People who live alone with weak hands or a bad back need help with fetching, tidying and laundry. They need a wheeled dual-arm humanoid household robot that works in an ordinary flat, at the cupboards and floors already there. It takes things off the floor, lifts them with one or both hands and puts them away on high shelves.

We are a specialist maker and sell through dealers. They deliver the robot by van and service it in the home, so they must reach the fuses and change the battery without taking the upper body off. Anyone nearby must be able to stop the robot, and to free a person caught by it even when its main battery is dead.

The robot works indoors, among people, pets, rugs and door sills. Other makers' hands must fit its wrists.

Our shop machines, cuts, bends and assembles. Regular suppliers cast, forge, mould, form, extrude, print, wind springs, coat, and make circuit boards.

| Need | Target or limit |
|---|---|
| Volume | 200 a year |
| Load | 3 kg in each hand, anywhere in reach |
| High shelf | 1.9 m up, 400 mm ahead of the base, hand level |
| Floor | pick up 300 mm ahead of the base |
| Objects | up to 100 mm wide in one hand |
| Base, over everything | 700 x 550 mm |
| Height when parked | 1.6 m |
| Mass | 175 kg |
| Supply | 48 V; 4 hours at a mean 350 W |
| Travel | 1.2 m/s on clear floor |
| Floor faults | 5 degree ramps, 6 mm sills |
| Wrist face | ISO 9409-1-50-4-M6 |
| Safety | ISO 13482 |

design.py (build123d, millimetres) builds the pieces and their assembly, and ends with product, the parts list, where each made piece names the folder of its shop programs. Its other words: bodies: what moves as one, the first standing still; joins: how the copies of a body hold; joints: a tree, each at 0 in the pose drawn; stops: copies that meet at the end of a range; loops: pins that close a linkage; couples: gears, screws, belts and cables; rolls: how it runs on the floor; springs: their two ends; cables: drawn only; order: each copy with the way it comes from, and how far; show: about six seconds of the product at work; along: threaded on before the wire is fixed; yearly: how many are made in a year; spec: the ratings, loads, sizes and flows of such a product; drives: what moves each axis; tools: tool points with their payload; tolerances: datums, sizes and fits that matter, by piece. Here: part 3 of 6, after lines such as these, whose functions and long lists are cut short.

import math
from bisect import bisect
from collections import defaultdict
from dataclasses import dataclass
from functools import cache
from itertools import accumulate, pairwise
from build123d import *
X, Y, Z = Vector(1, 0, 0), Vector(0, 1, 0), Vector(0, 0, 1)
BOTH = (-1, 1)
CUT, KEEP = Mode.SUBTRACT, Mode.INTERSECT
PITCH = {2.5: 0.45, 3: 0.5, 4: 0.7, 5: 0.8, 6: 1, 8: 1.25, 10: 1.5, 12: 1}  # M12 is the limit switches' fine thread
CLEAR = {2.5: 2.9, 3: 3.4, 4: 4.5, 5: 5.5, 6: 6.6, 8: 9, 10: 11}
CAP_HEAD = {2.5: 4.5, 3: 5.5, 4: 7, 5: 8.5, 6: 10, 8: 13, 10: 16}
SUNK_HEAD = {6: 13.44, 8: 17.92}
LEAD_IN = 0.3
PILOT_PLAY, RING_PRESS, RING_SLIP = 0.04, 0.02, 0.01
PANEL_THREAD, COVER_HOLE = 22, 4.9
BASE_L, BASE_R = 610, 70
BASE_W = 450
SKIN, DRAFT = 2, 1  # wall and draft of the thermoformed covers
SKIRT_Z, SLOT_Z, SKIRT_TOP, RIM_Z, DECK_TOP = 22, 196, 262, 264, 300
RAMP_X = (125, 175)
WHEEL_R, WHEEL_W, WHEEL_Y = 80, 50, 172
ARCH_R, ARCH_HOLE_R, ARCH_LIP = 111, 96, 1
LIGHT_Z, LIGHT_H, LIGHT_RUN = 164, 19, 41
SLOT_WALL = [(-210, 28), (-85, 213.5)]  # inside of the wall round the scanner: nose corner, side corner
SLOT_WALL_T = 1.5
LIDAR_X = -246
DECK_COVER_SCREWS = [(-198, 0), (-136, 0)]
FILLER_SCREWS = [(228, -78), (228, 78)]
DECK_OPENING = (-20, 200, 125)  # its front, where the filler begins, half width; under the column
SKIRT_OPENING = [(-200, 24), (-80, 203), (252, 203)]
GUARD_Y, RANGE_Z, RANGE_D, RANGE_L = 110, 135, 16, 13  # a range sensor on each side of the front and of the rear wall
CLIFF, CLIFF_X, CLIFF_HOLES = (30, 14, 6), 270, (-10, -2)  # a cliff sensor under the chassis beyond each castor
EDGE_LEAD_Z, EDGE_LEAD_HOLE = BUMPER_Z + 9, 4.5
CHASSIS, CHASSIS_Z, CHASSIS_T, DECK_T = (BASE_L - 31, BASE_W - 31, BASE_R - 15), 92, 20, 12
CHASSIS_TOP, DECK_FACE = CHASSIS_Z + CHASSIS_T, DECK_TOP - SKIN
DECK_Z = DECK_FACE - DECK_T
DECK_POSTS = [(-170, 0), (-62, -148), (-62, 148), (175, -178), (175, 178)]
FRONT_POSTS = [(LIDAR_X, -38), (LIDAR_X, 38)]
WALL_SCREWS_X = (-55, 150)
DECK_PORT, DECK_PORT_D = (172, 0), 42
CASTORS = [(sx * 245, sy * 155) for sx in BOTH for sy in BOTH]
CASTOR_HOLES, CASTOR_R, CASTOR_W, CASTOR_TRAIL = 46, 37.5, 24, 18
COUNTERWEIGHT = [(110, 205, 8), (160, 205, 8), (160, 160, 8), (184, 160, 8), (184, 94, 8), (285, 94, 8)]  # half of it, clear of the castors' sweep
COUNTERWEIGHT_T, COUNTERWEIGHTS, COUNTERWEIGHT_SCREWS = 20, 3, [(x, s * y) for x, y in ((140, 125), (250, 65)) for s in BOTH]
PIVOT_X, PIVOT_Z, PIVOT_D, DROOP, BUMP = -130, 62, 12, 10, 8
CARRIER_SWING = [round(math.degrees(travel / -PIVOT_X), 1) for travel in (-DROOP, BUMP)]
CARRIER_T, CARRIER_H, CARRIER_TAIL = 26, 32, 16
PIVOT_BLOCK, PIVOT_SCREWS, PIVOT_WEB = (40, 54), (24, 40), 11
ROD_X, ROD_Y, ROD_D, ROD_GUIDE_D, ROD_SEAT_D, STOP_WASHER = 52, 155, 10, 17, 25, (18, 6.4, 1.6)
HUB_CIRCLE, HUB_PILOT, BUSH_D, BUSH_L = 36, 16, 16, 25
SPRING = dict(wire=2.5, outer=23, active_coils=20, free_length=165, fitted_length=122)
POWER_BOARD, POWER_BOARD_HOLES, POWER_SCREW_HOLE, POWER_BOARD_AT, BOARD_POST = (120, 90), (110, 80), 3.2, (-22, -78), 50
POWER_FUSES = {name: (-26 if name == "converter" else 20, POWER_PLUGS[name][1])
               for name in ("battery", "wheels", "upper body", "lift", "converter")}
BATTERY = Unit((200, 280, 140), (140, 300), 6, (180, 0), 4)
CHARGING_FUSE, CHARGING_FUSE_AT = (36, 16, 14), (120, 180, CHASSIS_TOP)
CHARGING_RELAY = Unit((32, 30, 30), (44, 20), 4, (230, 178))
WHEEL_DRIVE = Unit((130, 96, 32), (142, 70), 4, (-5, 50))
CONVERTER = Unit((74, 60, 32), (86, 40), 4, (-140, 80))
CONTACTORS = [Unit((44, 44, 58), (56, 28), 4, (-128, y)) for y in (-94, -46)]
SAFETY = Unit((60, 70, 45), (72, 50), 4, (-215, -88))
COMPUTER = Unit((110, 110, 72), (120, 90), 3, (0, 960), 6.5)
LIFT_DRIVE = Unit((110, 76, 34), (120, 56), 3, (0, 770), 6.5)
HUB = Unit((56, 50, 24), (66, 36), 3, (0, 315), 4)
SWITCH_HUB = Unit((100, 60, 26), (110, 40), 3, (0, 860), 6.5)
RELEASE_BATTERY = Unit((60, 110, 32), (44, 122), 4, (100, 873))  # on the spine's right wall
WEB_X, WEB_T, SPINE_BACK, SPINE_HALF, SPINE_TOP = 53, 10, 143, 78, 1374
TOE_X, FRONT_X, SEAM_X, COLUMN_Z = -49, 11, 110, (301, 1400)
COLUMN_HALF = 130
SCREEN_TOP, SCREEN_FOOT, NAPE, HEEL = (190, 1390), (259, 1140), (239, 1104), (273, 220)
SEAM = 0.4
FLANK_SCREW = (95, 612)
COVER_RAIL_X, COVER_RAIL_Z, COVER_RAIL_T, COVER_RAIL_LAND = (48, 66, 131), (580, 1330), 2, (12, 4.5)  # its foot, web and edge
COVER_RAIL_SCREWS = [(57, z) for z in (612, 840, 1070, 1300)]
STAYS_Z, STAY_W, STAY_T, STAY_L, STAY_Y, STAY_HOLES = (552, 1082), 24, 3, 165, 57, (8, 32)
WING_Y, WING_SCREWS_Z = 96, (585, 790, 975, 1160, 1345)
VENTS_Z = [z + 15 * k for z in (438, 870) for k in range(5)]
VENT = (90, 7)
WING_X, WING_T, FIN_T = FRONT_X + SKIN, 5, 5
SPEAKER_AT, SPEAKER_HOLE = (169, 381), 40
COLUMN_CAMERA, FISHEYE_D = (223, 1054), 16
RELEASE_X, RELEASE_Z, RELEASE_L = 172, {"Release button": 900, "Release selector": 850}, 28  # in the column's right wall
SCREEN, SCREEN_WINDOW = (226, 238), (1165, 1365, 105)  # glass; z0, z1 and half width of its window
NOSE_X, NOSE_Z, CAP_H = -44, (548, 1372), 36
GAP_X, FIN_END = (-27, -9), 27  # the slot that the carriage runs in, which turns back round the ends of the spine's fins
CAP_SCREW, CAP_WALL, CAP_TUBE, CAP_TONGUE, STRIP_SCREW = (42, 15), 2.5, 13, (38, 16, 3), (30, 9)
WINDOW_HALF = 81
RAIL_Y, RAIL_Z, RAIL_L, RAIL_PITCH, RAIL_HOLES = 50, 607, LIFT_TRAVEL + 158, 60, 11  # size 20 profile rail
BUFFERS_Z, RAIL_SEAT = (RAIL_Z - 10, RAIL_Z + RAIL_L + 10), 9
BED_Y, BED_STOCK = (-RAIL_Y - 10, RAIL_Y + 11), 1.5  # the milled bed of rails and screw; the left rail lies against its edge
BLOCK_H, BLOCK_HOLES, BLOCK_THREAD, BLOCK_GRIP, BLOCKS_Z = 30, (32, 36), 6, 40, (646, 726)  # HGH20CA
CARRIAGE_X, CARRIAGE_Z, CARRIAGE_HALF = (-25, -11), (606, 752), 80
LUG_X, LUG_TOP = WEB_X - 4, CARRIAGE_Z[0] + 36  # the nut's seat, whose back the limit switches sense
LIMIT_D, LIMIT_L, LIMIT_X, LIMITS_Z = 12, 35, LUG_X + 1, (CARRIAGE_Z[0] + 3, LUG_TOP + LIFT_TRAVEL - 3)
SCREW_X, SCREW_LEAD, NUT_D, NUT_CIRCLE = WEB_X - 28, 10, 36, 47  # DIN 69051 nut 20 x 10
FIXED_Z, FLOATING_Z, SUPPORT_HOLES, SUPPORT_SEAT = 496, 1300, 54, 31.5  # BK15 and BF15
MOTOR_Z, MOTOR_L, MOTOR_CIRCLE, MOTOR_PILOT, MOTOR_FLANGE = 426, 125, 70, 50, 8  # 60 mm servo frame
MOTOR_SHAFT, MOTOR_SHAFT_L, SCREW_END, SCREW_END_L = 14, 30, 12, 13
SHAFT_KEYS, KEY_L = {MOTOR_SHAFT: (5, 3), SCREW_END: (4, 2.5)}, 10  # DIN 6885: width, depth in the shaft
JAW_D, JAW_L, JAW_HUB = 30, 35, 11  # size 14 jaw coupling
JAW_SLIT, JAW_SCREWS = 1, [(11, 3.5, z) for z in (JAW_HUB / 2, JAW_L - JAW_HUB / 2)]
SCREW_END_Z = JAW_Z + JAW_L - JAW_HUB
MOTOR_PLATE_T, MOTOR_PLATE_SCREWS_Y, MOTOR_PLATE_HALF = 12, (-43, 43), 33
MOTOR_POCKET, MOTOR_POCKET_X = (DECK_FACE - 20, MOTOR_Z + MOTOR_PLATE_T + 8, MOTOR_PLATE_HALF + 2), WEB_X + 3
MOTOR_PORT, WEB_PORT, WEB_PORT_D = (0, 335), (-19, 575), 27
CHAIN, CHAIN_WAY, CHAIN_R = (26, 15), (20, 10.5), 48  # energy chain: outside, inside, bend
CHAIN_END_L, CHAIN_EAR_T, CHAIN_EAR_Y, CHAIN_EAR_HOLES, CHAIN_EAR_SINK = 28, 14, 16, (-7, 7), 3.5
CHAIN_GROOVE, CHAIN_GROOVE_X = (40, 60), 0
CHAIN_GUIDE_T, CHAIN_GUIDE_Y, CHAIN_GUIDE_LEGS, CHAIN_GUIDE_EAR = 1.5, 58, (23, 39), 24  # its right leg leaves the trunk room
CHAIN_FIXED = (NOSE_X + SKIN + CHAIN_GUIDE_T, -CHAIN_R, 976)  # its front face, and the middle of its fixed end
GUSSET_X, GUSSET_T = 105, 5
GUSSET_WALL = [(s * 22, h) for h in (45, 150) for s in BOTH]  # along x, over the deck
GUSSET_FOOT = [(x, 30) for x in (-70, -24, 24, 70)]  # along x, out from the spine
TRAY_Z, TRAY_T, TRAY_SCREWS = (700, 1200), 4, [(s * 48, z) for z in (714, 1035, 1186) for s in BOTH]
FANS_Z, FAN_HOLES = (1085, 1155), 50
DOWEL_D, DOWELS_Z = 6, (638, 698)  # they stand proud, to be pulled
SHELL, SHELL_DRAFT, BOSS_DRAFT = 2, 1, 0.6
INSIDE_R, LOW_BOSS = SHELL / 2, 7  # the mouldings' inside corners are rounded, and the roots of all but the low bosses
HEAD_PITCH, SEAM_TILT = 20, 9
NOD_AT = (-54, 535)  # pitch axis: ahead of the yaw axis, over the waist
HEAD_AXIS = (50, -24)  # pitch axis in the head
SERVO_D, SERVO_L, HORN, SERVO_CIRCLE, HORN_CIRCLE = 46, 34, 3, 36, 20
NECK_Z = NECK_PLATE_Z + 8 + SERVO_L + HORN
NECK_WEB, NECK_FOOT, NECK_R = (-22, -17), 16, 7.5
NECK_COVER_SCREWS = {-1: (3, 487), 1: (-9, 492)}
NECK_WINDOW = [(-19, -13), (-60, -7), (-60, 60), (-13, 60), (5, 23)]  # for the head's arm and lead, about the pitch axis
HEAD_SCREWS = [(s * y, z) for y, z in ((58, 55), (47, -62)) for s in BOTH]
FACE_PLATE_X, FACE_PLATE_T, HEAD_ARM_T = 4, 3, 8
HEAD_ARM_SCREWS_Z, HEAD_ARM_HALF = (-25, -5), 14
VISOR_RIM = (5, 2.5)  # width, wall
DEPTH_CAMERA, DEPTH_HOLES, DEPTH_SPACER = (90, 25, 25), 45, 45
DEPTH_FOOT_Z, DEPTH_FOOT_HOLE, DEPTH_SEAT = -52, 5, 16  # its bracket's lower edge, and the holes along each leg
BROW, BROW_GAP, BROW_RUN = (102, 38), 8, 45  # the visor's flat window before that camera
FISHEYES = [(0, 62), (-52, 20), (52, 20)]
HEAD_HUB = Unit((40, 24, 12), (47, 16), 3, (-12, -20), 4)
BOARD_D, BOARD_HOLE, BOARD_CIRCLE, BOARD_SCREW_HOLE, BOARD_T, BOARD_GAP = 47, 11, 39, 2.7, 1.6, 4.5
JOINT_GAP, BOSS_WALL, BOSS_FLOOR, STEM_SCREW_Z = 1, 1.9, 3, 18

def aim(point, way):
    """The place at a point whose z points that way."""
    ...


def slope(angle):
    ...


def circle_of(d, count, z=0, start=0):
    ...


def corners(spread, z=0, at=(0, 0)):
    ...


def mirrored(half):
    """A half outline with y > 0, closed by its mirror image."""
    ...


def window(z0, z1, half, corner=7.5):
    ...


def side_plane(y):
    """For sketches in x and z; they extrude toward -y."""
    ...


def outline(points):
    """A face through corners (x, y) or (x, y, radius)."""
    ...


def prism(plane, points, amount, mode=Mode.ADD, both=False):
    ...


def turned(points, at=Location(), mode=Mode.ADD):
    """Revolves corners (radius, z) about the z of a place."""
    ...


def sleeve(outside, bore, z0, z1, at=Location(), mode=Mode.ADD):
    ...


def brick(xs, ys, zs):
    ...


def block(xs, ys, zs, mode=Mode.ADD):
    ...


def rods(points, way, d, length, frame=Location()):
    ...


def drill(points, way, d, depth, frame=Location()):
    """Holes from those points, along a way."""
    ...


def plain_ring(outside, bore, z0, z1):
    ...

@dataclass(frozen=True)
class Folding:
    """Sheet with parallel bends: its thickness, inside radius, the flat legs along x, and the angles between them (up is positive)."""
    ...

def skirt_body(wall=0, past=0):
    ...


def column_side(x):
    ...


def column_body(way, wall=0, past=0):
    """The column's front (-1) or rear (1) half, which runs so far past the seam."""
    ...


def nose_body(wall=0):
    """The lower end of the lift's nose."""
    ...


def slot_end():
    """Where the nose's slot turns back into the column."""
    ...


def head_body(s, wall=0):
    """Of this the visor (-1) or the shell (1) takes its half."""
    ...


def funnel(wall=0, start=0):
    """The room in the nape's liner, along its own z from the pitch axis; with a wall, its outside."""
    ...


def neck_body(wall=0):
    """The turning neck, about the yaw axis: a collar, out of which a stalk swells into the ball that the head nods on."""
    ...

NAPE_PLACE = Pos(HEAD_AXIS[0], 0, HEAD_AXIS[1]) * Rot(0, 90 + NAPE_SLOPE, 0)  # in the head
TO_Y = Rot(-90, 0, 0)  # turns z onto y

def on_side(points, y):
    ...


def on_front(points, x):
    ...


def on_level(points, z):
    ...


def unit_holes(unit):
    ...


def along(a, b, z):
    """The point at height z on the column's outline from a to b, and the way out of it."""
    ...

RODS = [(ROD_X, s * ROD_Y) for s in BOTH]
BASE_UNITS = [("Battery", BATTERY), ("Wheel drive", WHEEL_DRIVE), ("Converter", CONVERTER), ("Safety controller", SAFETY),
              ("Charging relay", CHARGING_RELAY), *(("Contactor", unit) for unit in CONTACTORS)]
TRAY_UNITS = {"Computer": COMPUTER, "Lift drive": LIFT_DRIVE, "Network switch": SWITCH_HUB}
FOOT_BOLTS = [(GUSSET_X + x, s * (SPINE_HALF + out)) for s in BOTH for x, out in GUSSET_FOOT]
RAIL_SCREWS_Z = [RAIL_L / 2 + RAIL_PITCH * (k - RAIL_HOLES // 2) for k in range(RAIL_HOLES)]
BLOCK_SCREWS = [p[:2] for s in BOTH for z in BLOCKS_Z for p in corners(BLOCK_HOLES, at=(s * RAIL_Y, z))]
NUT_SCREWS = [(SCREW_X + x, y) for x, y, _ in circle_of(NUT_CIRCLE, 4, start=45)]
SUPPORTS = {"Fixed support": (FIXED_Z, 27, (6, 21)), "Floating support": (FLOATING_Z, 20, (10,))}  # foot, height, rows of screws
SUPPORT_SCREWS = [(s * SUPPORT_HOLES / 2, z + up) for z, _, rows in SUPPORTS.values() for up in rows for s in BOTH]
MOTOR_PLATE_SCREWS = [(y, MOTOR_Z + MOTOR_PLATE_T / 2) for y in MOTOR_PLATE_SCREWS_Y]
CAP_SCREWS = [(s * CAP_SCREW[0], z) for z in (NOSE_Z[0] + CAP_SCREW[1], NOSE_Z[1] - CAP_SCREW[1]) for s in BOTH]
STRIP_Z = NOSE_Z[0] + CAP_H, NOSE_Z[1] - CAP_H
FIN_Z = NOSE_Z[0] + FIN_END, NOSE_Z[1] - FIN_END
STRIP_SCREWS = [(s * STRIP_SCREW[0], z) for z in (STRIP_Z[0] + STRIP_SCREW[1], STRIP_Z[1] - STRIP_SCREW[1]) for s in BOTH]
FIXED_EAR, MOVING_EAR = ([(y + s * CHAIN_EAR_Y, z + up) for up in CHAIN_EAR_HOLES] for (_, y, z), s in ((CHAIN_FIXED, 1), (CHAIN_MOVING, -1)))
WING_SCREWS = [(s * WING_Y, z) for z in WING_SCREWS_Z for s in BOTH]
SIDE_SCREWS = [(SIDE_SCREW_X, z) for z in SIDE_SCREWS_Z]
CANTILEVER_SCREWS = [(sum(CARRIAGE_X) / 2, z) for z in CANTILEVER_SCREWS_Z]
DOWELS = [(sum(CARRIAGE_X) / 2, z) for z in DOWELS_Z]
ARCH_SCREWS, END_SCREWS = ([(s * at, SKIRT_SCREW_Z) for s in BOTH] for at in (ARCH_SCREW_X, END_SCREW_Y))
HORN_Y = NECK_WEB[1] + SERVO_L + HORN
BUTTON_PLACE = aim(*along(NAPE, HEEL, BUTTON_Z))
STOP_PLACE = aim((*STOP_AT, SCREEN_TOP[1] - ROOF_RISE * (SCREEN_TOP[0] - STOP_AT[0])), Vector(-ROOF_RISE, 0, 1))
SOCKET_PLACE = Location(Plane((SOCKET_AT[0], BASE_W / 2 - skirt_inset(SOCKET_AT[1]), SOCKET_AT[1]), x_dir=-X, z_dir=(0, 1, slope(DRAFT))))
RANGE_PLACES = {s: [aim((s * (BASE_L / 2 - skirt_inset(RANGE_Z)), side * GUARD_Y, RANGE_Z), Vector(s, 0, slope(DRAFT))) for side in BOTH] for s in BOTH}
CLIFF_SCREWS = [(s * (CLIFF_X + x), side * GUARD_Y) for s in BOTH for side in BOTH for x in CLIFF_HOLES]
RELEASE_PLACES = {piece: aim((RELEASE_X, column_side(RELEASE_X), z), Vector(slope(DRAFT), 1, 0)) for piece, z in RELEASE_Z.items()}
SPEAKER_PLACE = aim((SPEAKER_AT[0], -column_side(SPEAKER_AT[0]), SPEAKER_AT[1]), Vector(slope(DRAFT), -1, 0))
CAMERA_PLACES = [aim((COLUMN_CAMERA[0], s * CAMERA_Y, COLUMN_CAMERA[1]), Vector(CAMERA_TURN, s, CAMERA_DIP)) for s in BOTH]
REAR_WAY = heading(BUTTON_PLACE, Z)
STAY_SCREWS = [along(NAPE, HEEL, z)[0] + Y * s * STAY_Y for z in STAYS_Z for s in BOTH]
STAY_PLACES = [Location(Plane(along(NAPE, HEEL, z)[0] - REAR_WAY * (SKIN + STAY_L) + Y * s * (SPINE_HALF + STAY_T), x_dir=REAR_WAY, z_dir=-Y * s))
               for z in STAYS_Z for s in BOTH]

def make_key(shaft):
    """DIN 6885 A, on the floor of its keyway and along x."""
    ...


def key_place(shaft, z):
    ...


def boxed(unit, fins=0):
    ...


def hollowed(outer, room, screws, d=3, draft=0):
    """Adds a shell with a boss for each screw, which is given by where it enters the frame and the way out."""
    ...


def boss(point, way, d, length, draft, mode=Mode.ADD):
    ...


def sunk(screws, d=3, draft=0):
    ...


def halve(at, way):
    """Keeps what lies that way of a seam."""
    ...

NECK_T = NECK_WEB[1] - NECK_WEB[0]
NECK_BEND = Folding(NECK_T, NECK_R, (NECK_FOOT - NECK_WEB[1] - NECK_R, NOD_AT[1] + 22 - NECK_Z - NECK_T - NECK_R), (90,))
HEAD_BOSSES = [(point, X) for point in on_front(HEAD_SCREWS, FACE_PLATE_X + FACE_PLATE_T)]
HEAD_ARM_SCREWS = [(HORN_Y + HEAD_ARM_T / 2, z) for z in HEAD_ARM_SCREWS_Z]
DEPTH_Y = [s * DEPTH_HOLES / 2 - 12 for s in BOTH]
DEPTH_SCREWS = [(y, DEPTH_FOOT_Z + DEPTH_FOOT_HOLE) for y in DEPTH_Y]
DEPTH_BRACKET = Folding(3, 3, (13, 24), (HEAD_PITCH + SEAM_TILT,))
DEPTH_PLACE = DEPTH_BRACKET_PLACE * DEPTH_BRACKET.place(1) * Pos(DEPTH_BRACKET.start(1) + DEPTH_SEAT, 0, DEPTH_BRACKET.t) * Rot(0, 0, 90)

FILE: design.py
def neck_bracket_flat():
    def up(x, z, *radius):
        return NECK_BEND.start(1) + z - NECK_Z - NECK_T - NECK_R, x, *radius

    with BuildSketch() as flat:
        add(outline([(0, -14, 4), up(-14, 490, 5), up(-40, 496, 8), up(-66, 524), up(-46, 545), up(-16, 504, 8), up(14, 500, 8), (0, 14, 4)]))
        with Locations(up(*NOD_AT)):
            Circle(22)
            with PolarLocations(SERVO_CIRCLE / 2, 4, 45):
                Circle(CLEAR[3] / 2, mode=CUT)
        with Locations((NECK_FOOT, 0)), PolarLocations(HORN_CIRCLE / 2, 4, 45):
            Circle(CLEAR[3] / 2, mode=CUT)
        with Locations([up(*p) for p in NECK_COVER_SCREWS.values()]):
            Circle(1.5, mode=CUT)
    return flat.sketch


def make_neck_bracket():
    """From the yaw servo's output to the pitch servo"""
    return NECK_BEND.fold(neck_bracket_flat())


def neck_screws(s):
    return [(on_side([NECK_COVER_SCREWS[s]], NECK_WEB[s > 0])[0], Y * s)]


def make_neck_cover(s):
    with BuildPart() as cover:
        hollowed(neck_body(), neck_body(SHELL), neck_screws(s), draft=BOSS_DRAFT)
        halve((0, 0, 0), Y * s)
        extrude(Plane.XZ * Pos(*NOD_AT) * outline(NECK_WINDOW), 45, both=True, taper=2 * SHELL_DRAFT, mode=CUT)
        if s > 0:
            boss(*neck_screws(s)[0], 3, 1 - NECK_WEB[1], BOSS_DRAFT)
        sunk(neck_screws(s), draft=BOSS_DRAFT)
    return cover.part


def make_head_arm():
    """From the pitch servo's output to the face plate"""
    (x, z), front, r, (low, high) = HEAD_AXIS, FACE_PLATE_X + FACE_PLATE_T, HEAD_ARM_HALF, HEAD_ARM_SCREWS_Z
    with BuildPart() as arm:
        prism(side_plane(HORN_Y + HEAD_ARM_T), [(front, low - 5), (x + r, z - r - 2, 12), (x + r, z + r - 3, 12), (front, high + 5)], HEAD_ARM_T)
        drill(circle_of(HORN_CIRCLE, 4, HORN_Y, 45), Z, CLEAR[3], HEAD_ARM_T, Pos(x, 0, z) * TO_Y)
        drill(on_front(HEAD_ARM_SCREWS, front), X, 3, 8)
    return arm.part

def make_face_plate():
    """Carries the head's cameras and its shell"""
    half = [(30, -82, 12), (55, -68, 8), (68, -10, 30), (70, 25, 30), (65, 61, 8), (25, 84, 12)]
    with BuildPart() as plate:
        with BuildSketch():
            add(outline([*half, *((-p[0], *p[1:]) for p in reversed(half))]))
            with Locations((0, 24)):
                RectangleRounded(64, 40, 10, mode=CUT)
            with Locations((0, -63)):
                RectangleRounded(36, 20, 9, mode=CUT)
        extrude(amount=FACE_PLATE_T)
        for points, d in (HEAD_SCREWS + HEAD_ARM_SCREWS + DEPTH_SCREWS, CLEAR[3]), (FISHEYES, FISHEYE_D), (unit_holes(HEAD_HUB), 3):
            drill(on_level(points, 0), Z, d, FACE_PLATE_T)
    return plate.part


def make_head_shell():
    with BuildPart() as shell:
        hollowed(head_body(1), head_body(1, SHELL), HEAD_BOSSES, draft=BOSS_DRAFT)
        split(bisect_by=Plane.YZ.offset(0.1))
        add(NAPE_PLACE * funnel(SHELL + 0.1), mode=CUT)
        sunk(HEAD_BOSSES, draft=BOSS_DRAFT)
    return shell.part


def make_nape_liner():
    """The dark socket that is bonded into the head's opening and closes it round the neck's ball."""
    with BuildPart() as liner:
        add(funnel(SHELL))
        add(funnel(start=-1), mode=CUT)
        add(NAPE_PLACE.inverse() * head_body(1), mode=KEEP)
    return liner.part


def visor_body(wall=0):
    """The head with its brow, whose flat window stands square to the depth camera."""
    (wide, high), window_at = BROW, DEPTH_PLACE * Pos(0, wall * slope(HEAD_PITCH + SEAM_TILT), DEPTH_CAMERA[2] + BROW_GAP - wall)
    with BuildPart() as visor:
        for run in 0, BROW_RUN:
            grow = (run + wall) / 5 - wall
            with BuildSketch(Pos(run, 0, 0) * window_at):
                RectangleRounded(wide + 2 * grow, high + 2 * grow, high / 2 - 2 + grow)
        loft(ruled=True)
        fillet(visor.faces().sort_by_distance(window_at.position)[0].edges(), 6 - wall)
        add(head_body(-1, wall))
        fillet(visor.edges(Select.NEW), 2 + wall)
        split(bisect_by=Plane.YZ, keep=Keep.BOTTOM)
    return visor.part


def make_visor():
    with BuildPart() as visor:
        add(visor_body())
        add(visor_body(SHELL), mode=CUT)
    return visor.part


def visor_seat():
    """The visor's inside, less the glue."""
    return scale(head_body(-1, SHELL), 0.998, about=(0, 0, 0))


def make_visor_rim():
    """Bonded into the visor. The head shell's four screws go through the face plate into its lugs"""
    (width, wall), seat = VISOR_RIM, visor_seat()
    with BuildPart() as rim:
        block((-width, 0), (-100, 100), (-130, 130))
        add(head_body(-1, SHELL + wall), mode=CUT)
        for y, z in HEAD_SCREWS:
            block((-width, wall - width), (y, math.copysign(100, y)), (z - 3.5, z + 3.5))
        add(seat, mode=KEEP)
        for point in on_front(HEAD_SCREWS, -width):
            turned([(1.9, 0), (4.3, 0), (4, width + FACE_PLATE_X), (2, width + FACE_PLATE_X)], aim(point, X))
    return rim.part


def depth_bracket_flat():
    (low, high), seat = DEPTH_Y, DEPTH_BRACKET.start(1) + DEPTH_SEAT
    with BuildSketch() as flat:
        with Locations((0, (low + high) / 2)):
            RectangleRounded(DEPTH_BRACKET.start(1) + DEPTH_BRACKET.legs[1], high - low + 12, 3, align=(Align.MIN, Align.CENTER))
        for x, d in (DEPTH_FOOT_HOLE, 3), (seat, CLEAR[3]):
            with Locations([(x, y) for y in DEPTH_Y]):
                Circle(d / 2, mode=CUT)
    return flat.sketch


def make_depth_bracket():
    """Tilts the depth camera, so that it looks level when the head is upright and down at the hands when it nods"""
    return DEPTH_BRACKET.fold(depth_bracket_flat())


def make_depth_camera():
    with BuildPart() as camera:
        with BuildSketch():
            SlotOverall(*DEPTH_CAMERA[:2])
        extrude(amount=DEPTH_CAMERA[2])
        drill([(x, 0, DEPTH_CAMERA[2]) for x in (-32, -10, 18, 32)], -Z, 9, 1)
        drill([(y, 0, 0) for y in DEPTH_Y], Z, 3, 8)
    return camera.part


def make_head_hub():
    return boxed(HEAD_HUB)


def make_fisheye_camera():
    with BuildPart() as camera:
        turned([(0, -14), (FISHEYE_D / 2 - 0.1, -14), (FISHEYE_D / 2 - 0.1, 0), (10, 0), (10, 1.5), (7, 1.5), (5, 4, 4), (0, 4)])
    return camera.part


# ======== Column and lift
SPINE_SECTION = mirrored([
    (WEB_X - BED_STOCK, SPINE_HALF - FIN_T, 1), (GAP_X[1], SPINE_HALF - FIN_T, 1), (GAP_X[1], SPINE_HALF, 1), (WING_X, SPINE_HALF, 1), (WING_X, WING_Y + 8, 1),
                          (WING_X + WING_T, WING_Y + 8, 1),
    (WING_X + WING_T, SPINE_HALF, 1), (SPINE_BACK, SPINE_HALF, 3), (SPINE_BACK, 36, 2), (WEB_X + WEB_T, 36, 2)])
SPINE_CELL = (72, 27, (WEB_X + WEB_T + 36, 54.5))
GUSSET = Folding(GUSSET_T, GUSSET_T, (34, 160), (90,))
CHAIN_GUIDE = Folding(CHAIN_GUIDE_T, CHAIN_GUIDE_T, (CHAIN_GUIDE_LEGS[0] - 2 * CHAIN_GUIDE_T, 2 * CHAIN_GUIDE_Y - 4 * CHAIN_GUIDE_T,
                                                   CHAIN_GUIDE_LEGS[1] - 2 * CHAIN_GUIDE_T), (90, 90))
STAY = Folding(STAY_T, STAY_T, (STAY_L - 2 * STAY_T, SPINE_HALF - STAY_T - STAY_Y + 9), (90,))


def spine_section():
    with BuildSketch() as section:
        add(outline(SPINE_SECTION))
        with Locations(mirrored([SPINE_CELL[2]])):
            RectangleRounded(*SPINE_CELL[:2], 3, mode=CUT)
    return section.sketch


def make_spine():
    """The extruded backbone of the lift."""
    with BuildPart() as spine:
        extrude(Plane.XY.offset(DECK_FACE) * spine_section(), SPINE_TOP - DECK_FACE)
        for zs in (DECK_FACE, FIN_Z[0]), (FIN_Z[1], SPINE_TOP):
            block((GAP_X[1], WING_X), (-WING_Y, WING_Y), zs, CUT)
        block((WEB_X - BED_STOCK, WEB_X), BED_Y, (DECK_FACE, SPINE_TOP), CUT)
        prism(Plane.YZ.offset(WEB_X), window(*MOTOR_POCKET), MOTOR_POCKET_X - WEB_X, CUT)
        rails = [(s * RAIL_Y, z) for s in BOTH for z in (*BUFFERS_Z, *(RAIL_Z + up for up in RAIL_SCREWS_Z))]
        limits = [(0, z) for z in LIMITS_Z]
        for points, d in (rails, 5), (SUPPORT_SCREWS + MOTOR_PLATE_SCREWS, 6), (CAP_SCREWS, 4), (limits, LIMIT_D), ([WEB_PORT, MOTOR_PORT], WEB_PORT_D):
            drill(on_front(points, WEB_X), X, d, WEB_T)
        drill(on_front(WING_SCREWS, WING_X), X, 4, WING_T)
        drill(on_front(TRAY_SCREWS, SPINE_BACK), -X, 4, 8)
        for place in STAY_PLACES:
            drill([(x, 0, STAY_T) for x in STAY_HOLES], Z, 4, 10, place)
        drill(on_side(unit_holes(RELEASE_BATTERY), SPINE_HALF), -Y, 4, 10)
        for s in BOTH:
            drill(on_side(COVER_RAIL_SCREWS, s * SPINE_HALF), -Y * s, 4, 12)
            drill([(GUSSET_X + x, s * SPINE_HALF, DECK_FACE + z) for x, z in GUSSET_WALL], -Y * s, 8, 10)
    return spine.part


def gusset_flat():
    rise, wall = GUSSET.t + GUSSET.radius, GUSSET.start(1)
    with BuildSketch() as flat:
        add(outline(mirrored([(0, 84, 6), (wall + 15, 84, 10), (wall + GUSSET.legs[1], 36, 8)])))
        with Locations([(GUSSET.legs[0] + rise - out, x) for x, out in GUSSET_FOOT]):
            Circle(CLEAR[10] / 2, mode=CUT)
        with Locations([(wall + z - rise, x) for x, z in GUSSET_WALL]):
            Circle(CLEAR[8] / 2, mode=CUT)
    return flat.sketch


def make_gusset():
    """Bolts the spine to the load deck"""
    return GUSSET.fold(gusset_flat())


def make_rail():
    with BuildPart() as rail:
        prism(Plane.XY, mirrored([(0, 10), (-8, 10), (-10, 7.5), (-12, 7.5), (-14, 10), (-17.5, 10)]), RAIL_L)
        drill([(0, 0, z) for z in RAIL_SCREWS_Z], -X, 6, 18)
        drill([(-RAIL_SEAT, 0, z) for z in RAIL_SCREWS_Z], -X, 9.5, 10)
    return rail.part


def make_guide_block():
    with BuildPart() as guide:
        block((-BLOCK_H, -4.6), (-22, 22), (-39, 39))
        prism(Plane.XY, mirrored([(0, 10.04), (-8.02, 10.04), (-10.02, 7.54), (-11.98, 7.54), (-13.98, 10.04), (-17.54, 10.04)]), 40, CUT, both=True)
        drill(on_front([p[:2] for p in corners(BLOCK_HOLES)], -BLOCK_H), X, 5, BLOCK_THREAD)
    return guide.part


def make_buffer():
    with BuildPart() as buffer:
        block((-26, 0), (-10, 10), (-10, 10))
        drill([(0, 0, 0)], -X, CLEAR[5], RAIL_SEAT)
        drill([(-RAIL_SEAT, 0, 0)], -X, 9.5, 20)
    return buffer.part


def make_limit_switch():
    """Its thread sets the gap to the carriage, and a nut locks it."""
    return plain_ring(LIMIT_D, 0, 0, LIMIT_L)


def make_screw_support(piece):
    (_, height, rows), foot = SUPPORTS[piece], WEB_X - SCREW_X
    with BuildPart() as support:
        prism(Plane.XY, mirrored([(foot, 35), (-10, 35), (-10, 20), (-20, 20)]), height)
        drill([(0, 0, 0)], Z, 15.04, height)
        holes = [(foot - SUPPORT_SEAT, s * SUPPORT_HOLES / 2, z) for z in rows for s in BOTH]
        drill(holes, X, CLEAR[6], SUPPORT_SEAT)
        drill(holes, -X, 11, 10)
    return support.part


SCREW_KEY = key_place(SCREW_END, SCREW_END_Z + JAW_HUB - KEY_L / 2)
MOTOR_KEY = key_place(MOTOR_SHAFT, JAW_HUB - MOTOR_SHAFT_L - KEY_L / 2)


def make_ball_screw():
    r, step, low, high = SCREW_END / 2, SCREW_END_Z + SCREW_END_L, sum(SUPPORTS["Fixed support"][:2]) + 0.05, FLOATING_Z - 1
    with BuildPart() as screw:
        turned([(0, SCREW_END_Z), (r, SCREW_END_Z), (r, step), (7.5, step), (7.5, low), (10, low), (10, high), (7.5, high),
                (7.5, high + 20), (0, high + 20)])
        add(SCREW_KEY * make_key(SCREW_END), mode=CUT)
    return screw.part


def make_ball_nut():
    with BuildPart() as nut:
        with BuildSketch():
            Circle(29)
            Rectangle(44, 60, mode=KEEP)
        extrude(amount=-10)
        sleeve(NUT_D - PILOT_PLAY, 0, 0, 44)
        drill([(0, 0, -10)], Z, 20.06, 60)
        drill(circle_of(NUT_CIRCLE, 4, start=45) + circle_of(NUT_CIRCLE, 2, start=90), -Z, CLEAR[6], 10)
    return nut.part


def make_lock_nut():
    with BuildPart() as nut:
        with BuildSketch():
            RectangleRounded(22, 22, 5)
            Circle(7.5, mode=CUT)
        extrude(amount=-8)
    return nut.part


def make_lift_coupling():
    """Two keyed clamping hubs, whose jaws still drive if the spider between them fails. It is drawn in one"""
    with BuildPart() as coupling:
        sleeve(JAW_D, 10, 0, JAW_L)
        sleeve(JAW_D, JAW_D - 1, JAW_HUB, JAW_L - JAW_HUB, mode=CUT)
        for shaft, zs in (MOTOR_SHAFT, (0, JAW_HUB + 0.5)), (SCREW_END, (JAW_L - JAW_HUB - 0.5, JAW_L)):
            width, depth = SHAFT_KEYS[shaft]
            sleeve(shaft + 0.02, 0, *zs, mode=CUT)
            block((depth - width - shaft / 2 - 0.3, 0), (-width / 2 - 0.01, width / 2 + 0.01), zs, CUT)
            block((0, JAW_D / 2), (-JAW_SLIT / 2, JAW_SLIT / 2), zs, CUT)
        drill(JAW_SCREWS, Y, CAP_HEAD[3] + 0.5, JAW_D / 2)
        drill(JAW_SCREWS, -Y, CLEAR[3], JAW_SCREWS[0][1])
        drill(JAW_SCREWS, -Y, 3, JAW_D)
    return coupling.part


def make_lift_motor():
    with BuildPart() as motor:
        with BuildSketch():
            RectangleRounded(60, 60, 4)
        extrude(amount=MOTOR_L)
        sleeve(MOTOR_PILOT - PILOT_PLAY, 0, -3, 0)
        turned([(0, -3), (7.03, -3), (7.03, 15), (16.5, 15), (16.5, 75), (0, 75)], mode=CUT)
        drill(circle_of(MOTOR_CIRCLE, 4, start=45), Z, CLEAR[5], MOTOR_FLANGE)
        drill(circle_of(MOTOR_CIRCLE + 4, 4, MOTOR_FLANGE, 45), Z, 15, MOTOR_L)
    return motor.part


def make_lift_motor_shaft():
    r = MOTOR_SHAFT / 2
    with BuildPart() as shaft:
        turned([(0, -MOTOR_SHAFT_L), (r, -MOTOR_SHAFT_L), (r, 15.05), (16, 15.05), (16, 74.95), (0, 74.95)])
        add(MOTOR_KEY * make_key(MOTOR_SHAFT), mode=CUT)
    return shaft.part


def make_motor_plate():
    """Holds the lift's servo under the ball screw; its ears stand on the spine's bed"""
    foot, half, ear = WEB_X - SCREW_X, MOTOR_PLATE_HALF, MOTOR_PLATE_SCREWS_Y[1] + 8
    back, seat = MOTOR_POCKET_X - SCREW_X - 0.5, foot - SUPPORT_SEAT
    with BuildPart() as plate:
        prism(Plane.XY, mirrored([(-half, half, 5), (seat, half, 4.5), (seat, ear, 2), (foot, ear), (foot, half, 4.5), (back, half - 4)]), -MOTOR_PLATE_T)
        drill([(0, 0, 0)], -Z, MOTOR_PILOT, MOTOR_PLATE_T)
        drill(circle_of(MOTOR_CIRCLE, 4, start=45), -Z, 5, MOTOR_PLATE_T)
        drill([(seat, y, -MOTOR_PLATE_T / 2) for y in MOTOR_PLATE_SCREWS_Y], X, CLEAR[6], SUPPORT_SEAT)
    return plate.part


def make_chain_end(hole):
    """An end bracket of the energy chain, which grips the cables; about the middle of its front face."""
    (wide, high), zs = CHAIN, (-CHAIN_END_L / 2, CHAIN_END_L / 2)
    with BuildPart() as end:
        with BuildSketch(), Locations((wide / 2, 0)):
            RectangleRounded(wide, high, 1.5)
            Rectangle(*CHAIN_WAY, mode=CUT)
        extrude(amount=CHAIN_END_L / 2, both=True)
        block((0, CHAIN_EAR_T), (CHAIN_WAY[1] / 2, CHAIN_EAR_Y + 5), zs)
        drill([(0, CHAIN_EAR_Y, z) for z in CHAIN_EAR_HOLES], X, hole, CHAIN_EAR_T)
        if hole not in PITCH:
            drill([(0, CHAIN_EAR_Y, z) for z in CHAIN_EAR_HOLES], X, CAP_HEAD[3] + 1, CHAIN_EAR_SINK)
    return end.part


def chain_guide_flat():
    half, end = (STRIP_Z[1] - STRIP_Z[0]) / 2 - 1, CHAIN_GUIDE.start(2) + CHAIN_GUIDE.legs[2]
    right, left, tip = CHAIN_GUIDE.legs[0] - 5, CHAIN_GUIDE.start(2) + 5, half + CHAIN_GUIDE_EAR
    with BuildSketch() as flat:
        add(outline(mirrored([(0, tip, 3), (right - 7, tip, 4), (right, half, 2), (left, half, 2), (left + 7, tip, 4), (end, tip, 3)])))
        with Locations([(CHAIN_GUIDE.start(1) + CHAIN_GUIDE.legs[1] / 2 - y, sum(NOSE_Z) / 2 - z) for y, z in STRIP_SCREWS + FIXED_EAR]):
            Circle(CLEAR[3] / 2, mode=CUT)
    return flat.sketch


def make_chain_guide():
    """The channel that the energy chain runs in. Its legs reach into the carriage's grooves, and screen the screw and the rails behind the slots."""
    return CHAIN_GUIDE.fold(chain_guide_flat())


def make_carriage():
    """Stands on the four blocks, holds the ball nut, and reaches out through the nose's slots. The energy chain and its guide run in its two grooves."""
    pads = WEB_X - BLOCK_H
    with BuildPart() as carriage:
        block(CARRIAGE_X, (-CARRIAGE_HALF, CARRIAGE_HALF), CARRIAGE_Z)
        block((CARRIAGE_X[1], pads), (-RAIL_Y - 21.5, RAIL_Y + 21.5), CARRIAGE_Z)
        prism(Plane.YZ.offset(CARRIAGE_X[1]), [(-28, LUG_TOP, 11), (28, LUG_TOP, 11), (28, CARRIAGE_Z[1]), (-28, CARRIAGE_Z[1])], 40, CUT)
        block((pads, LUG_X), (-26, 26), (CARRIAGE_Z[0], LUG_TOP))
        drill([(SCREW_X, 0, CARRIAGE_Z[0])], Z, NUT_D, 40)
        drill(on_level(NUT_SCREWS, CARRIAGE_Z[0]), Z, 6, 15)
        drill(on_front(BLOCK_SCREWS, pads), -X, CLEAR[5], 50)
        drill(on_front(BLOCK_SCREWS, pads - BLOCK_GRIP), -X, 9.5, 20)
        drill(on_front(MOVING_EAR, CARRIAGE_X[0]), X, 3, 12)
        for s in BOTH:
            block((CARRIAGE_X[0], CHAIN_GROOVE_X), [s * y for y in CHAIN_GROOVE], CARRIAGE_Z, CUT)
            drill(on_side(CANTILEVER_SCREWS, s * CARRIAGE_HALF), -Y * s, 6, 14)
            drill(on_side(DOWELS, s * CARRIAGE_HALF), -Y * s, DOWEL_D + 0.03, 12)
    return carriage.part


def make_nose_cap():
    """Its two tubes stand on the spine's web, and its tongue takes the strip and the chain guide."""
    (wide, high, thick), x, top, r = CAP_TONGUE, CHAIN_FIXED[0], STRIP_Z[0], CAP_TUBE / 2
    tubes, run = [aim(point, -X) for point in on_front(CAP_SCREWS[:2], WEB_X)], WEB_X - NOSE_X
    seat, flare = CAP_HEAD[4] / 2 + 0.6, run * slope(BOSS_DRAFT)
    with BuildPart() as posts:
        for place, (y, z) in zip(tubes, CAP_SCREWS):
            turned([(0, 0), (r, 0), (r + flare, run), (0, run)], place)
            prism(Plane((0, y, z)), mirrored([(WING_X - 2, 0.6), (NOSE_X, 1.2)]), -CAP_SCREW[1] - 1)
        add(nose_body() + brick((WING_X, WEB_X), (-WING_Y, WING_Y), (NOSE_Z[0], top)), mode=KEEP)
    with BuildPart() as cap:
        add(nose_body())
        add([nose_body(CAP_WALL), slot_end()], mode=CUT)
        add(posts.part)
        fillet(cap.edges(Select.NEW), INSIDE_R)
        prism(Plane.XZ, [(NOSE_X + 1, top - 3), (x + thick, top - 1.5), (x + thick, top + high), (x, top + high), (x, top), (NOSE_X + 1, top)], wide, both=True)
        add(rods(on_front(STRIP_SCREWS[:2], x), X, 8, thick + 2))
        drill(on_front(STRIP_SCREWS[:2], x), X, 4, thick + 2)
        for place in tubes:
            turned([(0, 0), (CLEAR[4] / 2, 0), (CLEAR[4] / 2, BOSS_FLOOR), (seat, BOSS_FLOOR), (seat + flare, run), (0, run)], place, CUT)
    return cap.part


def strip_section():
    return outline(mirrored([(NOSE_X, SPINE_HALF, CAP_WALL + 1), (GAP_X[0], SPINE_HALF, 0.8), (GAP_X[0], SPINE_HALF - SKIN, 0.8), (NOSE_X + SKIN, SPINE_HALF - SKIN, 1.5)]))


def make_front_strip():
    with BuildPart() as strip:
        extrude(Plane.XY.offset(STRIP_Z[0] + SEAM) * strip_section(), STRIP_Z[1] - STRIP_Z[0] - 2 * SEAM)
        drill(on_front(STRIP_SCREWS + FIXED_EAR, NOSE_X), X, CLEAR[3], SKIN)
    return strip.part


def cover_rail_section(s):
    """A foot on the spine, a web, and a flange behind the covers' seam, with a land for each row of their screws."""
    (foot, web, edge), t, (wide, thick) = COVER_RAIL_X, COVER_RAIL_T, COVER_RAIL_LAND

    def under(x, depth, *radius):
        return x, column_side(x) - SKIN - depth, *radius

    near, far, rear = FLANK_SCREW[0] - wide / 2, FLANK_SCREW[0] + wide / 2, edge - wide
    points = [(foot, SPINE_HALF, 0.5), (web + t, SPINE_HALF, 1), under(web + t, t, 2), under(near, t, 1), under(near, thick, 1), under(far, thick, 1), under(far, t, 1),
              under(rear, t, 1), under(rear, thick, 1), under(edge, thick, 1), under(edge, 0, 1), under(SEAM_X, 0), under(web, 0, 3),
              (web, SPINE_HALF + t, 2), (foot, SPINE_HALF + t, 0.5)]
    return outline([(x, s * y, *radius) for x, y, *radius in points])


def make_cover_rail(s):
    with BuildPart() as rail:
        extrude(Plane.XY.offset(COVER_RAIL_Z[0]) * cover_rail_section(s), COVER_RAIL_Z[1] - COVER_RAIL_Z[0], dir=Z)
        drill(on_side(COVER_RAIL_SCREWS, s * SPINE_HALF), Y * s, CLEAR[4], COVER_RAIL_T)
        drill(on_side([*SIDE_SCREWS, FLANK_SCREW], s * COLUMN_HALF), -Y * s, 4, 10)
    return rail.part


def cover_stay_flat():
    with BuildSketch() as flat:
        add(outline(mirrored([(0, STAY_W / 2, 4), (STAY.start(1) + STAY.legs[1], STAY_W / 2, 4)])))
        with Locations([(x, 0) for x in STAY_HOLES]):
            Circle(CLEAR[4] / 2, mode=CUT)
        with Locations((STAY.start(1) + SPINE_HALF - STAY_T - STAY_Y, 0)):
            Circle(2, mode=CUT)
    return flat.sketch


def make_cover_stay():
    """From the spine to the column's rear wall"""
    return STAY.fold(cover_stay_flat())


def column_shell(way):
    add(column_body(way))
    add(column_body(way, SKIN, 5), mode=CUT)
    block((SEAM_X + way * SEAM / 2, SEAM_X + way * 300), (-200, 200), COLUMN_Z, KEEP)


def nose_window():
    """As a face just behind the front wall."""
    return (Plane.YZ.offset(WING_X + 1) * outline(window(NOSE_Z[0] - 1.5, NOSE_Z[1] + 1.5, WINDOW_HALF))).face()


def rear_openings():
    """The vents and the screen's window, as faces just behind the rear wall."""
    vents = [(along(NAPE, HEEL, z)[0].X, window(z - VENT[1] / 2, z + VENT[1] / 2, VENT[0] / 2, 3.2)) for z in VENTS_Z]
    return [(Plane.YZ.offset(round(x - SKIN - 1)) * outline(points)).face() for x, points in [*vents, (SCREEN_TOP[0] + 6, window(*SCREEN_WINDOW))]]


def make_front_column_cover():
    with BuildPart() as cover:
        column_shell(-1)
        extrude(nose_window(), 25, dir=-X, mode=CUT)
        drill(on_front(WING_SCREWS, WING_X + 1), -X, COVER_HOLE, 10)
        drill(on_side([FLANK_SCREW], 200), -Y, COVER_HOLE, 400)
    return cover.part


def make_rear_column_cover():
    with BuildPart() as cover:
        column_shell(1)
        extrude(rear_openings(), 100, dir=X, mode=CUT)
        drill(on_side(SIDE_SCREWS, 200), -Y, COVER_HOLE, 400)
        drill([point + REAR_WAY for point in STAY_SCREWS], -REAR_WAY, COVER_HOLE, 5)
        buttons = BUTTON_PLACE, STOP_PLACE, *RELEASE_PLACES.values()
        for places, d in (buttons, PANEL_THREAD + 0.25), (CAMERA_PLACES, FISHEYE_D), ([SPEAKER_PLACE], SPEAKER_HOLE):
            add([rod for place in places for rod in rods([(0, 0, 1)], -Z, d, 5, place)], mode=CUT)
    return cover.part


def make_screen():
    with BuildPart() as screen:
        with BuildSketch():
            RectangleRounded(*SCREEN, 8)
        extrude(amount=1.5)
        with BuildSketch():
            RectangleRounded(2 * SCREEN_WINDOW[2] - 6, SCREEN_WINDOW[1] - SCREEN_WINDOW[0] - 2, 8)
        extrude(amount=-14)
    return screen.part


def make_stop_button():
    with BuildPart() as button:
        turned([(0, -36), (PANEL_THREAD / 2, -36), (PANEL_THREAD / 2, 0), (14, 0), (14, 7), (9, 7), (9, 13), (17, 13), (17, 25, 4), (0, 25)])
    return button.part


def make_power_button():
    with BuildPart() as button:
        turned([(0, -18), (PANEL_THREAD / 2, -18), (PANEL_THREAD / 2, 0), (14, 0), (13, 10), (9, 10), (9, 8), (8, 8), (8, 16, 1), (0, 16)])
    return button.part


def make_release_button():
    """Sunk in its collar, so that nothing presses it by chance"""
    with BuildPart() as button:
        turned([(0, -RELEASE_L), (PANEL_THREAD / 2, -RELEASE_L), (PANEL_THREAD / 2, 0), (14, 0), (13, 7), (10, 7), (10, 3), (0, 3)])
    return button.part


def make_release_selector():
    """Off, left arm, right arm, waist, lift, wheels"""
    with BuildPart() as selector:
        turned([(0, -RELEASE_L), (PANEL_THREAD / 2, -RELEASE_L), (PANEL_THREAD / 2, 0), (14, 0), (13, 4), (0, 4)])
        with BuildSketch():
            SlotOverall(22, 6)
        extrude(amount=14)
    return selector.part


def make_speaker():
    with BuildPart() as speaker:
        turned([(0, -16), (12, -16), (SPEAKER_HOLE / 2 - 0.1, -6), (SPEAKER_HOLE / 2 - 0.1, 0), (23, 0), (22, 1.5), (19, 1.5), (18, 0.8), (0, 0.8)])
    return speaker.part


# ======== Base
V_ANGLE = round(math.degrees(math.atan2(SLOT_WALL[1][1] - SLOT_WALL[0][1], SLOT_WALL[1][0] - SLOT_WALL[0][0])), 2)
WALL_END, WALL_Z = RAMP_X[1] - 5, (SLOT_Z + 0.5, DECK_FACE - 1)
V_CUTS = SLOT_WALL_T * slope(V_ANGLE / 2), SLOT_WALL_T * slope(45 - V_ANGLE / 2)
WALL_LEGS = WALL_END - SLOT_WALL[1][0] - V_CUTS[0], math.dist(*SLOT_WALL) - sum(V_CUTS)
WALL = Folding(SLOT_WALL_T, SLOT_WALL_T, (*WALL_LEGS, 2 * (SLOT_WALL[0][1] - V_CUTS[1]), *WALL_LEGS[::-1]), (V_ANGLE, 90 - V_ANGLE, 90 - V_ANGLE, V_ANGLE))
FILLER = Folding(SKIN, 4, (BASE_L / 2 - DECK_OPENING[1] - 6.5, DECK_TOP - RIM_Z - 6), (90 - DRAFT,))
WALL_Y = SLOT_WALL[1][1] + SLOT_WALL_T
SPRING_FOOT = PIVOT_Z + CARRIER_TAIL / 2
SPRING_SEAT = SPRING_FOOT + SPRING["fitted_length"]
DROOP_STOP = round(PIVOT_Z - CARRIER_TAIL / 2 + (ROD_X + STOP_WASHER[0] / 2 - PIVOT_X) * slope(CARRIER_SWING[0]), 1)
BUMP_STOP = round(SPRING_FOOT + (ROD_X + ROD_GUIDE_D / 2 - PIVOT_X) * slope(CARRIER_SWING[1]), 1)
DECK_SCREWS = {8: DECK_POSTS, 6: RODS}
LIGHT_CORNER = BASE_L / 2 - BASE_R, BASE_W / 2 - BASE_R
LIGHT_HOLES = [(-LIGHT_CORNER[0] + LIGHT_RUN - 8, LIGHT_Z + LIGHT_H / 2)]

def make_chassis():
    """The floor of the base"""
    well = [(-88, 240), (-88, 169), (-36, 169), (-36, 132), (-14, 132), (-14, 108), (14, 108), (14, 132), (70, 132), (70, 169), (88, 169), (88, 240)]
    with BuildPart() as plate:
        with BuildSketch():
            RectangleRounded(*CHASSIS)
            for s in BOTH:
                add(outline([(x, s * y, 5) for x, y in well]), mode=CUT)
        extrude(amount=CHASSIS_T)
        holes = [(unit_holes(unit), unit.screw) for _, unit in BASE_UNITS]
        holes += [(DECK_POSTS, CLEAR[8]), (FRONT_POSTS, CLEAR[6]), (corners(POWER_BOARD_HOLES, at=POWER_BOARD_AT), 3), (COUNTERWEIGHT_SCREWS, 8)]
        holes += [(corners(PIVOT_SCREWS, at=(PIVOT_X, s * ROD_Y)), CLEAR[6]) for s in BOTH]
        holes += [(corners((CASTOR_HOLES, CASTOR_HOLES), at=at), 6) for at in CASTORS]
        for points, d in holes:
            drill(on_level(points, CHASSIS_T), -Z, d, CHASSIS_T if d > 4 else 13)
        drill(on_level(CLIFF_SCREWS, 0), Z, 3, 10)
        for s in BOTH:
            drill(on_front(END_SCREWS, s * CHASSIS[0] / 2), -X * s, 4, 11, Pos(0, 0, -CHASSIS_Z))
            drill(on_side(ARCH_SCREWS, s * CHASSIS[1] / 2), -Y * s, 4, 11, Pos(0, 0, -CHASSIS_Z))
    return plate.part


def make_counterweight():
    """A stack of them under the chassis's tail balances the torso and the loaded arms at full reach"""
    with BuildPart() as plate:
        prism(Plane.XY, mirrored(COUNTERWEIGHT), COUNTERWEIGHT_T)
        drill(on_level(COUNTERWEIGHT_SCREWS, 0), Z, CLEAR[8], COUNTERWEIGHT_T)
    return plate.part


def make_load_deck():
    """Carries the column"""
    with BuildPart() as deck:
        prism(Plane.XY, mirrored([(*SLOT_WALL[0], 6), (*SLOT_WALL[1], 6), (BASE_L / 2 - 20, SLOT_WALL[1][1], 60)]), DECK_T)
        for d, points in DECK_SCREWS.items():
            r, head = CLEAR[d] / 2, SUNK_HEAD[d] / 2
            for at in points:
                turned([(0, 0), (r, 0), (r, DECK_T + r - head), (head, DECK_T), (0, DECK_T)], Pos(*at), CUT)
        for points, d in (FOOT_BOLTS, 10), (DECK_COVER_SCREWS + FILLER_SCREWS, 4), ([DECK_PORT], DECK_PORT_D):
            drill(on_level(points, 0), Z, d, DECK_T)
        for s in BOTH:
            drill([(x, s * SLOT_WALL[1][1], DECK_T / 2) for x in WALL_SCREWS_X], -Y * s, 4, 10)
    return deck.part


def post(d, length, low, high):
    """A round post with a tapped hole in each end"""
    with BuildPart() as pillar:
        sleeve(d, 0, 0, length)
        chamfer(pillar.edges().filter_by(GeomType.CIRCLE), 0.5)
        drill([(0, 0, 0)], Z, low, 2 * low + 6)
        drill([(0, 0, length)], -Z, high, 2 * high + 6)
    return pillar.part


def make_deck_post():
    return post(30, DECK_Z - CHASSIS_TOP, 8, 8)


def make_front_skirt_post():
    return post(14, SLOT_Z - SKIN - CHASSIS_TOP, 6, 4)


def make_guide_rod():
    """Hangs from the deck, seats and guides a wheel's spring, and stops its carrier both ways"""
    r, guide, wide = ROD_D / 2, ROD_GUIDE_D / 2, ROD_SEAT_D / 2
    stop, seat, top = (z - DROOP_STOP for z in (BUMP_STOP, SPRING_SEAT, DECK_Z))
    with BuildPart() as rod:
        turned([(0, 0), (r - LEAD_IN, 0), (r, LEAD_IN), (r, stop), (guide, stop), (guide, seat), (wide, seat), (wide, top), (0, top)])
        drill([(0, 0, 0)], Z, 6, 18)
        drill([(0, 0, top)], -Z, 6, 18)
    return rod.part


def make_wheel_carrier():
    """A trailing arm about the axle: the pivot lies ahead, the spring stands on its tail"""
    level, r, tail, end = PIVOT_Z - WHEEL_R, CARRIER_H / 2, CARRIER_TAIL / 2, ROD_X + 14
    side = [(PIVOT_X - r, level - r, 15), (20, level - r, 10), (34, level - tail, 10), (end, level - tail, 2), (end, level + tail, 2), (27, level + tail, 6.5),
            (27, 27, 10), (-27, 27, 10), (-27, level + r, 6.5), (PIVOT_X - r, level + r, 15)]
    with BuildPart() as carrier:
        prism(Plane.XZ, side, CARRIER_T / 2, both=True)
        drill([(PIVOT_X, CARRIER_T / 2, level)], -Y, BUSH_D, CARRIER_T)
        drill([(ROD_X, 0, level + tail)], -Z, ROD_D + 2.5, CARRIER_TAIL)
        drill([(0, CARRIER_T / 2, 0)], -Y, HUB_PILOT + 0.03, CARRIER_T)
        drill(circle_of(HUB_CIRCLE, 4, CARRIER_T / 2, 45), -Z, CLEAR[5], CARRIER_T, TO_Y)
    return carrier.part


def make_pivot_block():
    """A clevis under the chassis, about the carrier's pivot"""
    (long, wide), top, gap = PIVOT_BLOCK, CHASSIS_Z - PIVOT_Z, CARRIER_T / 2 + 0.1
    with BuildPart() as clevis:
        prism(Plane.XZ, [(-long / 2, top), (-long / 2, -CARRIER_H / 2, 12), (long / 2, -CARRIER_H / 2, 12), (long / 2, top)], wide / 2, both=True)
        block((-long, long), (-gap, gap), (-CARRIER_H, top - PIVOT_WEB), CUT)
        drill([(0, wide / 2, 0)], -Y, PIVOT_D - 0.03, wide)
        drill(corners(PIVOT_SCREWS, top), -Z, 6, 19)
    return clevis.part


def make_guide_bush():
    return plain_ring(BUSH_D + 0.04, PIVOT_D + 0.04, -BUSH_L / 2, BUSH_L / 2)


def make_stop_washer():
    outside, bore, thick = STOP_WASHER
    return plain_ring(outside, bore, -thick, 0)


def make_wheel_spring():
    return plain_ring(SPRING["outer"], SPRING["outer"] - 2 * SPRING["wire"], 0, SPRING["fitted_length"])


def make_hub_stator():
    gap = WHEEL_Y - ROD_Y - CARRIER_T / 2
    with BuildPart() as stator:
        turned([(0, -gap - 12), (HUB_PILOT / 2, -gap - 12), (HUB_PILOT / 2, -gap), (24, -gap), (24, 6), (58, 6), (58, WHEEL_W - 8), (0, WHEEL_W - 8)])
        drill(circle_of(HUB_CIRCLE, 4, -gap, 45), Z, 5, 12)
    return stator.part


def make_hub_rotor():
    with BuildPart() as rotor:
        turned([(24.05, 0), (WHEEL_R - 9, 0), (WHEEL_R - 9, WHEEL_W), (WHEEL_R - 14, WHEEL_W + 4, 8), (15, WHEEL_W + 6), (0, WHEEL_W + 6), (0, WHEEL_W - 7.9),
                (58.5, WHEEL_W - 7.9), (58.5, 5.9), (24.05, 5.9)])
    return rotor.part


def make_tyre():
    with BuildPart() as tyre:
        turned([(WHEEL_R - 9, 0), (WHEEL_R, 0, 5), (WHEEL_R, WHEEL_W, 5), (WHEEL_R - 9, WHEEL_W)])
    return tyre.part


def make_castor_plate():
    with BuildPart() as plate:
        with BuildSketch():
            RectangleRounded(CASTOR_HOLES + 14, CASTOR_HOLES + 14, 6)
        extrude(amount=-3)
        turned([(0, -3), (8, -3), (8, -7), (12, -7), (12, -11), (0, -11)])
        drill(corners((CASTOR_HOLES, CASTOR_HOLES)), -Z, CLEAR[6], 3)
    return plate.part


def make_castor_fork():
    axle, half = CASTOR_R - CHASSIS_Z, CASTOR_W / 2 + 3
    with BuildPart() as fork:
        sleeve(48, 0, -14, -3.1)
        prism(Plane.XZ, [(-18, -12), (18, -12), (CASTOR_TRAIL + 10, axle - 9, 6), (CASTOR_TRAIL - 8, axle - 9, 6)], half, both=True)
        block((-40, 60), (2.9 - half, half - 2.9), (-CHASSIS_Z, -14), CUT)
        sleeve(8, 0, -half, half, Pos(CASTOR_TRAIL, 0, axle) * TO_Y)
        turned([(0, -3), (8.05, -3), (8.05, -6.95), (12.05, -6.95), (12.05, -11.05), (0, -11.05)], mode=CUT)
    return fork.part


def make_castor_wheel():
    with BuildPart() as wheel:
        turned([(4.04, -CASTOR_W / 2), (CASTOR_R, -CASTOR_W / 2, 4), (CASTOR_R, CASTOR_W / 2, 4), (4.04, CASTOR_W / 2)])
    return wheel.part


def make_battery():
    return boxed(BATTERY)


def make_charging_fuse():
    with BuildPart() as holder:
        Box(*CHARGING_FUSE, align=(Align.CENTER, Align.CENTER, Align.MIN))
        fillet(holder.edges().filter_by(Axis.X), 3)
    return holder.part


def make_charging_relay():
    return boxed(CHARGING_RELAY)


def make_release_battery():
    return boxed(RELEASE_BATTERY)


def make_range_sensor():
    r = RANGE_D / 2 - 0.1
    with BuildPart() as sensor:
        turned([(0, -RANGE_L), (r, -RANGE_L), (r, 0), (10, 0), (9.5, 1), (6, 1), (6, 0.5), (0, 0.5)])
    return sensor.part


def make_cliff_sensor():
    long, wide, high = CLIFF
    with BuildPart() as sensor:
        with BuildSketch():
            RectangleRounded(long, wide, 2)
        extrude(amount=high)
        drill([(long / 2 - 6, 0, high)], -Z, 7, 0.5)
        drill([(x, 0, 0) for x in CLIFF_HOLES], Z, CLEAR[3], high)
    return sensor.part


def make_wheel_drive():
    return boxed(WHEEL_DRIVE, 10)


def make_converter():
    return boxed(CONVERTER, 8)


def make_contactor():
    return boxed(CONTACTORS[0])


def make_safety_controller():
    return boxed(SAFETY)


def make_computer():
    return boxed(COMPUTER, 14)


def make_lift_drive():
    return boxed(LIFT_DRIVE, 12)


def make_network_switch():
    return boxed(SWITCH_HUB)


def make_torso_hub():
    return boxed(HUB)


def make_fan():
    with BuildPart() as fan:
        with BuildSketch():
            RectangleRounded(60, 60, 4)
            Circle(28, mode=CUT)
            Circle(13)
            with PolarLocations(20, 7):
                Rectangle(22, 5, rotation=25)
        extrude(amount=15)
        drill(corners((FAN_HOLES, FAN_HOLES)), Z, CLEAR[3], 15)
    return fan.part


def make_electronics_tray():
    """Closes the spine's rear channel, which ducts the fans' air"""
    with BuildPart() as tray:
        prism(Plane.XY, window(*TRAY_Z, SPINE_HALF - 4), TRAY_T)
        drill(on_level(TRAY_SCREWS, 0), Z, CLEAR[4], TRAY_T)
        drill([(0, z, 0) for z in FANS_Z], Z, 56, TRAY_T)
        drill(on_level([p for unit in TRAY_UNITS.values() for p in unit_holes(unit)]
                       + [p for z in FANS_Z for p in corners((FAN_HOLES, FAN_HOLES), at=(0, z))], 0), Z, 3, TRAY_T)
    return tray.part


def make_power_board():
    with BuildPart() as board:
        with BuildSketch():
            Rectangle(*POWER_BOARD)
        extrude(amount=BOARD_T)
        drill(corners(POWER_BOARD_HOLES), Z, POWER_SCREW_HOLE, BOARD_T)
        drill(on_level(POWER_FUSES.values(), 0), Z, 2.4, BOARD_T)
    return board.part


def skirt_openings(s):
    """The top opening and the two wheel openings of a skirt half, as faces just inside its walls."""
    top = Plane.XY.offset(SLOT_Z - SKIN - 1) * outline(mirrored([(*p, 12) for p in SKIRT_OPENING]))
    wheels = [Face(Wire.make_circle(ARCH_HOLE_R, Plane((0, side * (BASE_W / 2 - 8), WHEEL_R), z_dir=Y))) for side in BOTH]
    return [face.split(Plane((-20 * s, 0, 0), z_dir=X * s)) for face in (top.face(), *wheels)]


def make_skirt(s):
    """The front (-1) or the rear (1) half; each slides off along x."""
    with BuildPart() as skirt:
        add(skirt_body())
        add(skirt_body(SKIN, 5), mode=CUT)
        halve((0, 0, 0), X * s)
        for opening, way in zip(skirt_openings(s), (Z, -Y, Y)):
            extrude(opening, 100, dir=way, mode=CUT)
        drill(on_side(ARCH_SCREWS, BASE_W), -Y, COVER_HOLE, 2 * BASE_W)
        drill(on_front(END_SCREWS, s * BASE_L / 2), -X * s, COVER_HOLE, 10)
        drill([(s * BASE_L / 2, 0, EDGE_LEAD_Z)], -X * s, EDGE_LEAD_HOLE, 10)
        for place in RANGE_PLACES[s]:
            drill([(0, 0, 1)], -Z, RANGE_D, 5, place)
        if s < 0:
            drill(on_level(FRONT_POSTS, SLOT_Z), -Z, COVER_HOLE, 5)
            drill([(LIDAR_X, 0, SLOT_Z)], -Z, 16, 5)
            drill(on_side(LIGHT_HOLES, BASE_W), -Y, 7, 2 * BASE_W)
        else:
            drill([(0, 0, 1)], -Z, PANEL_THREAD + 0.25, 5, SOCKET_PLACE)
    return skirt.part
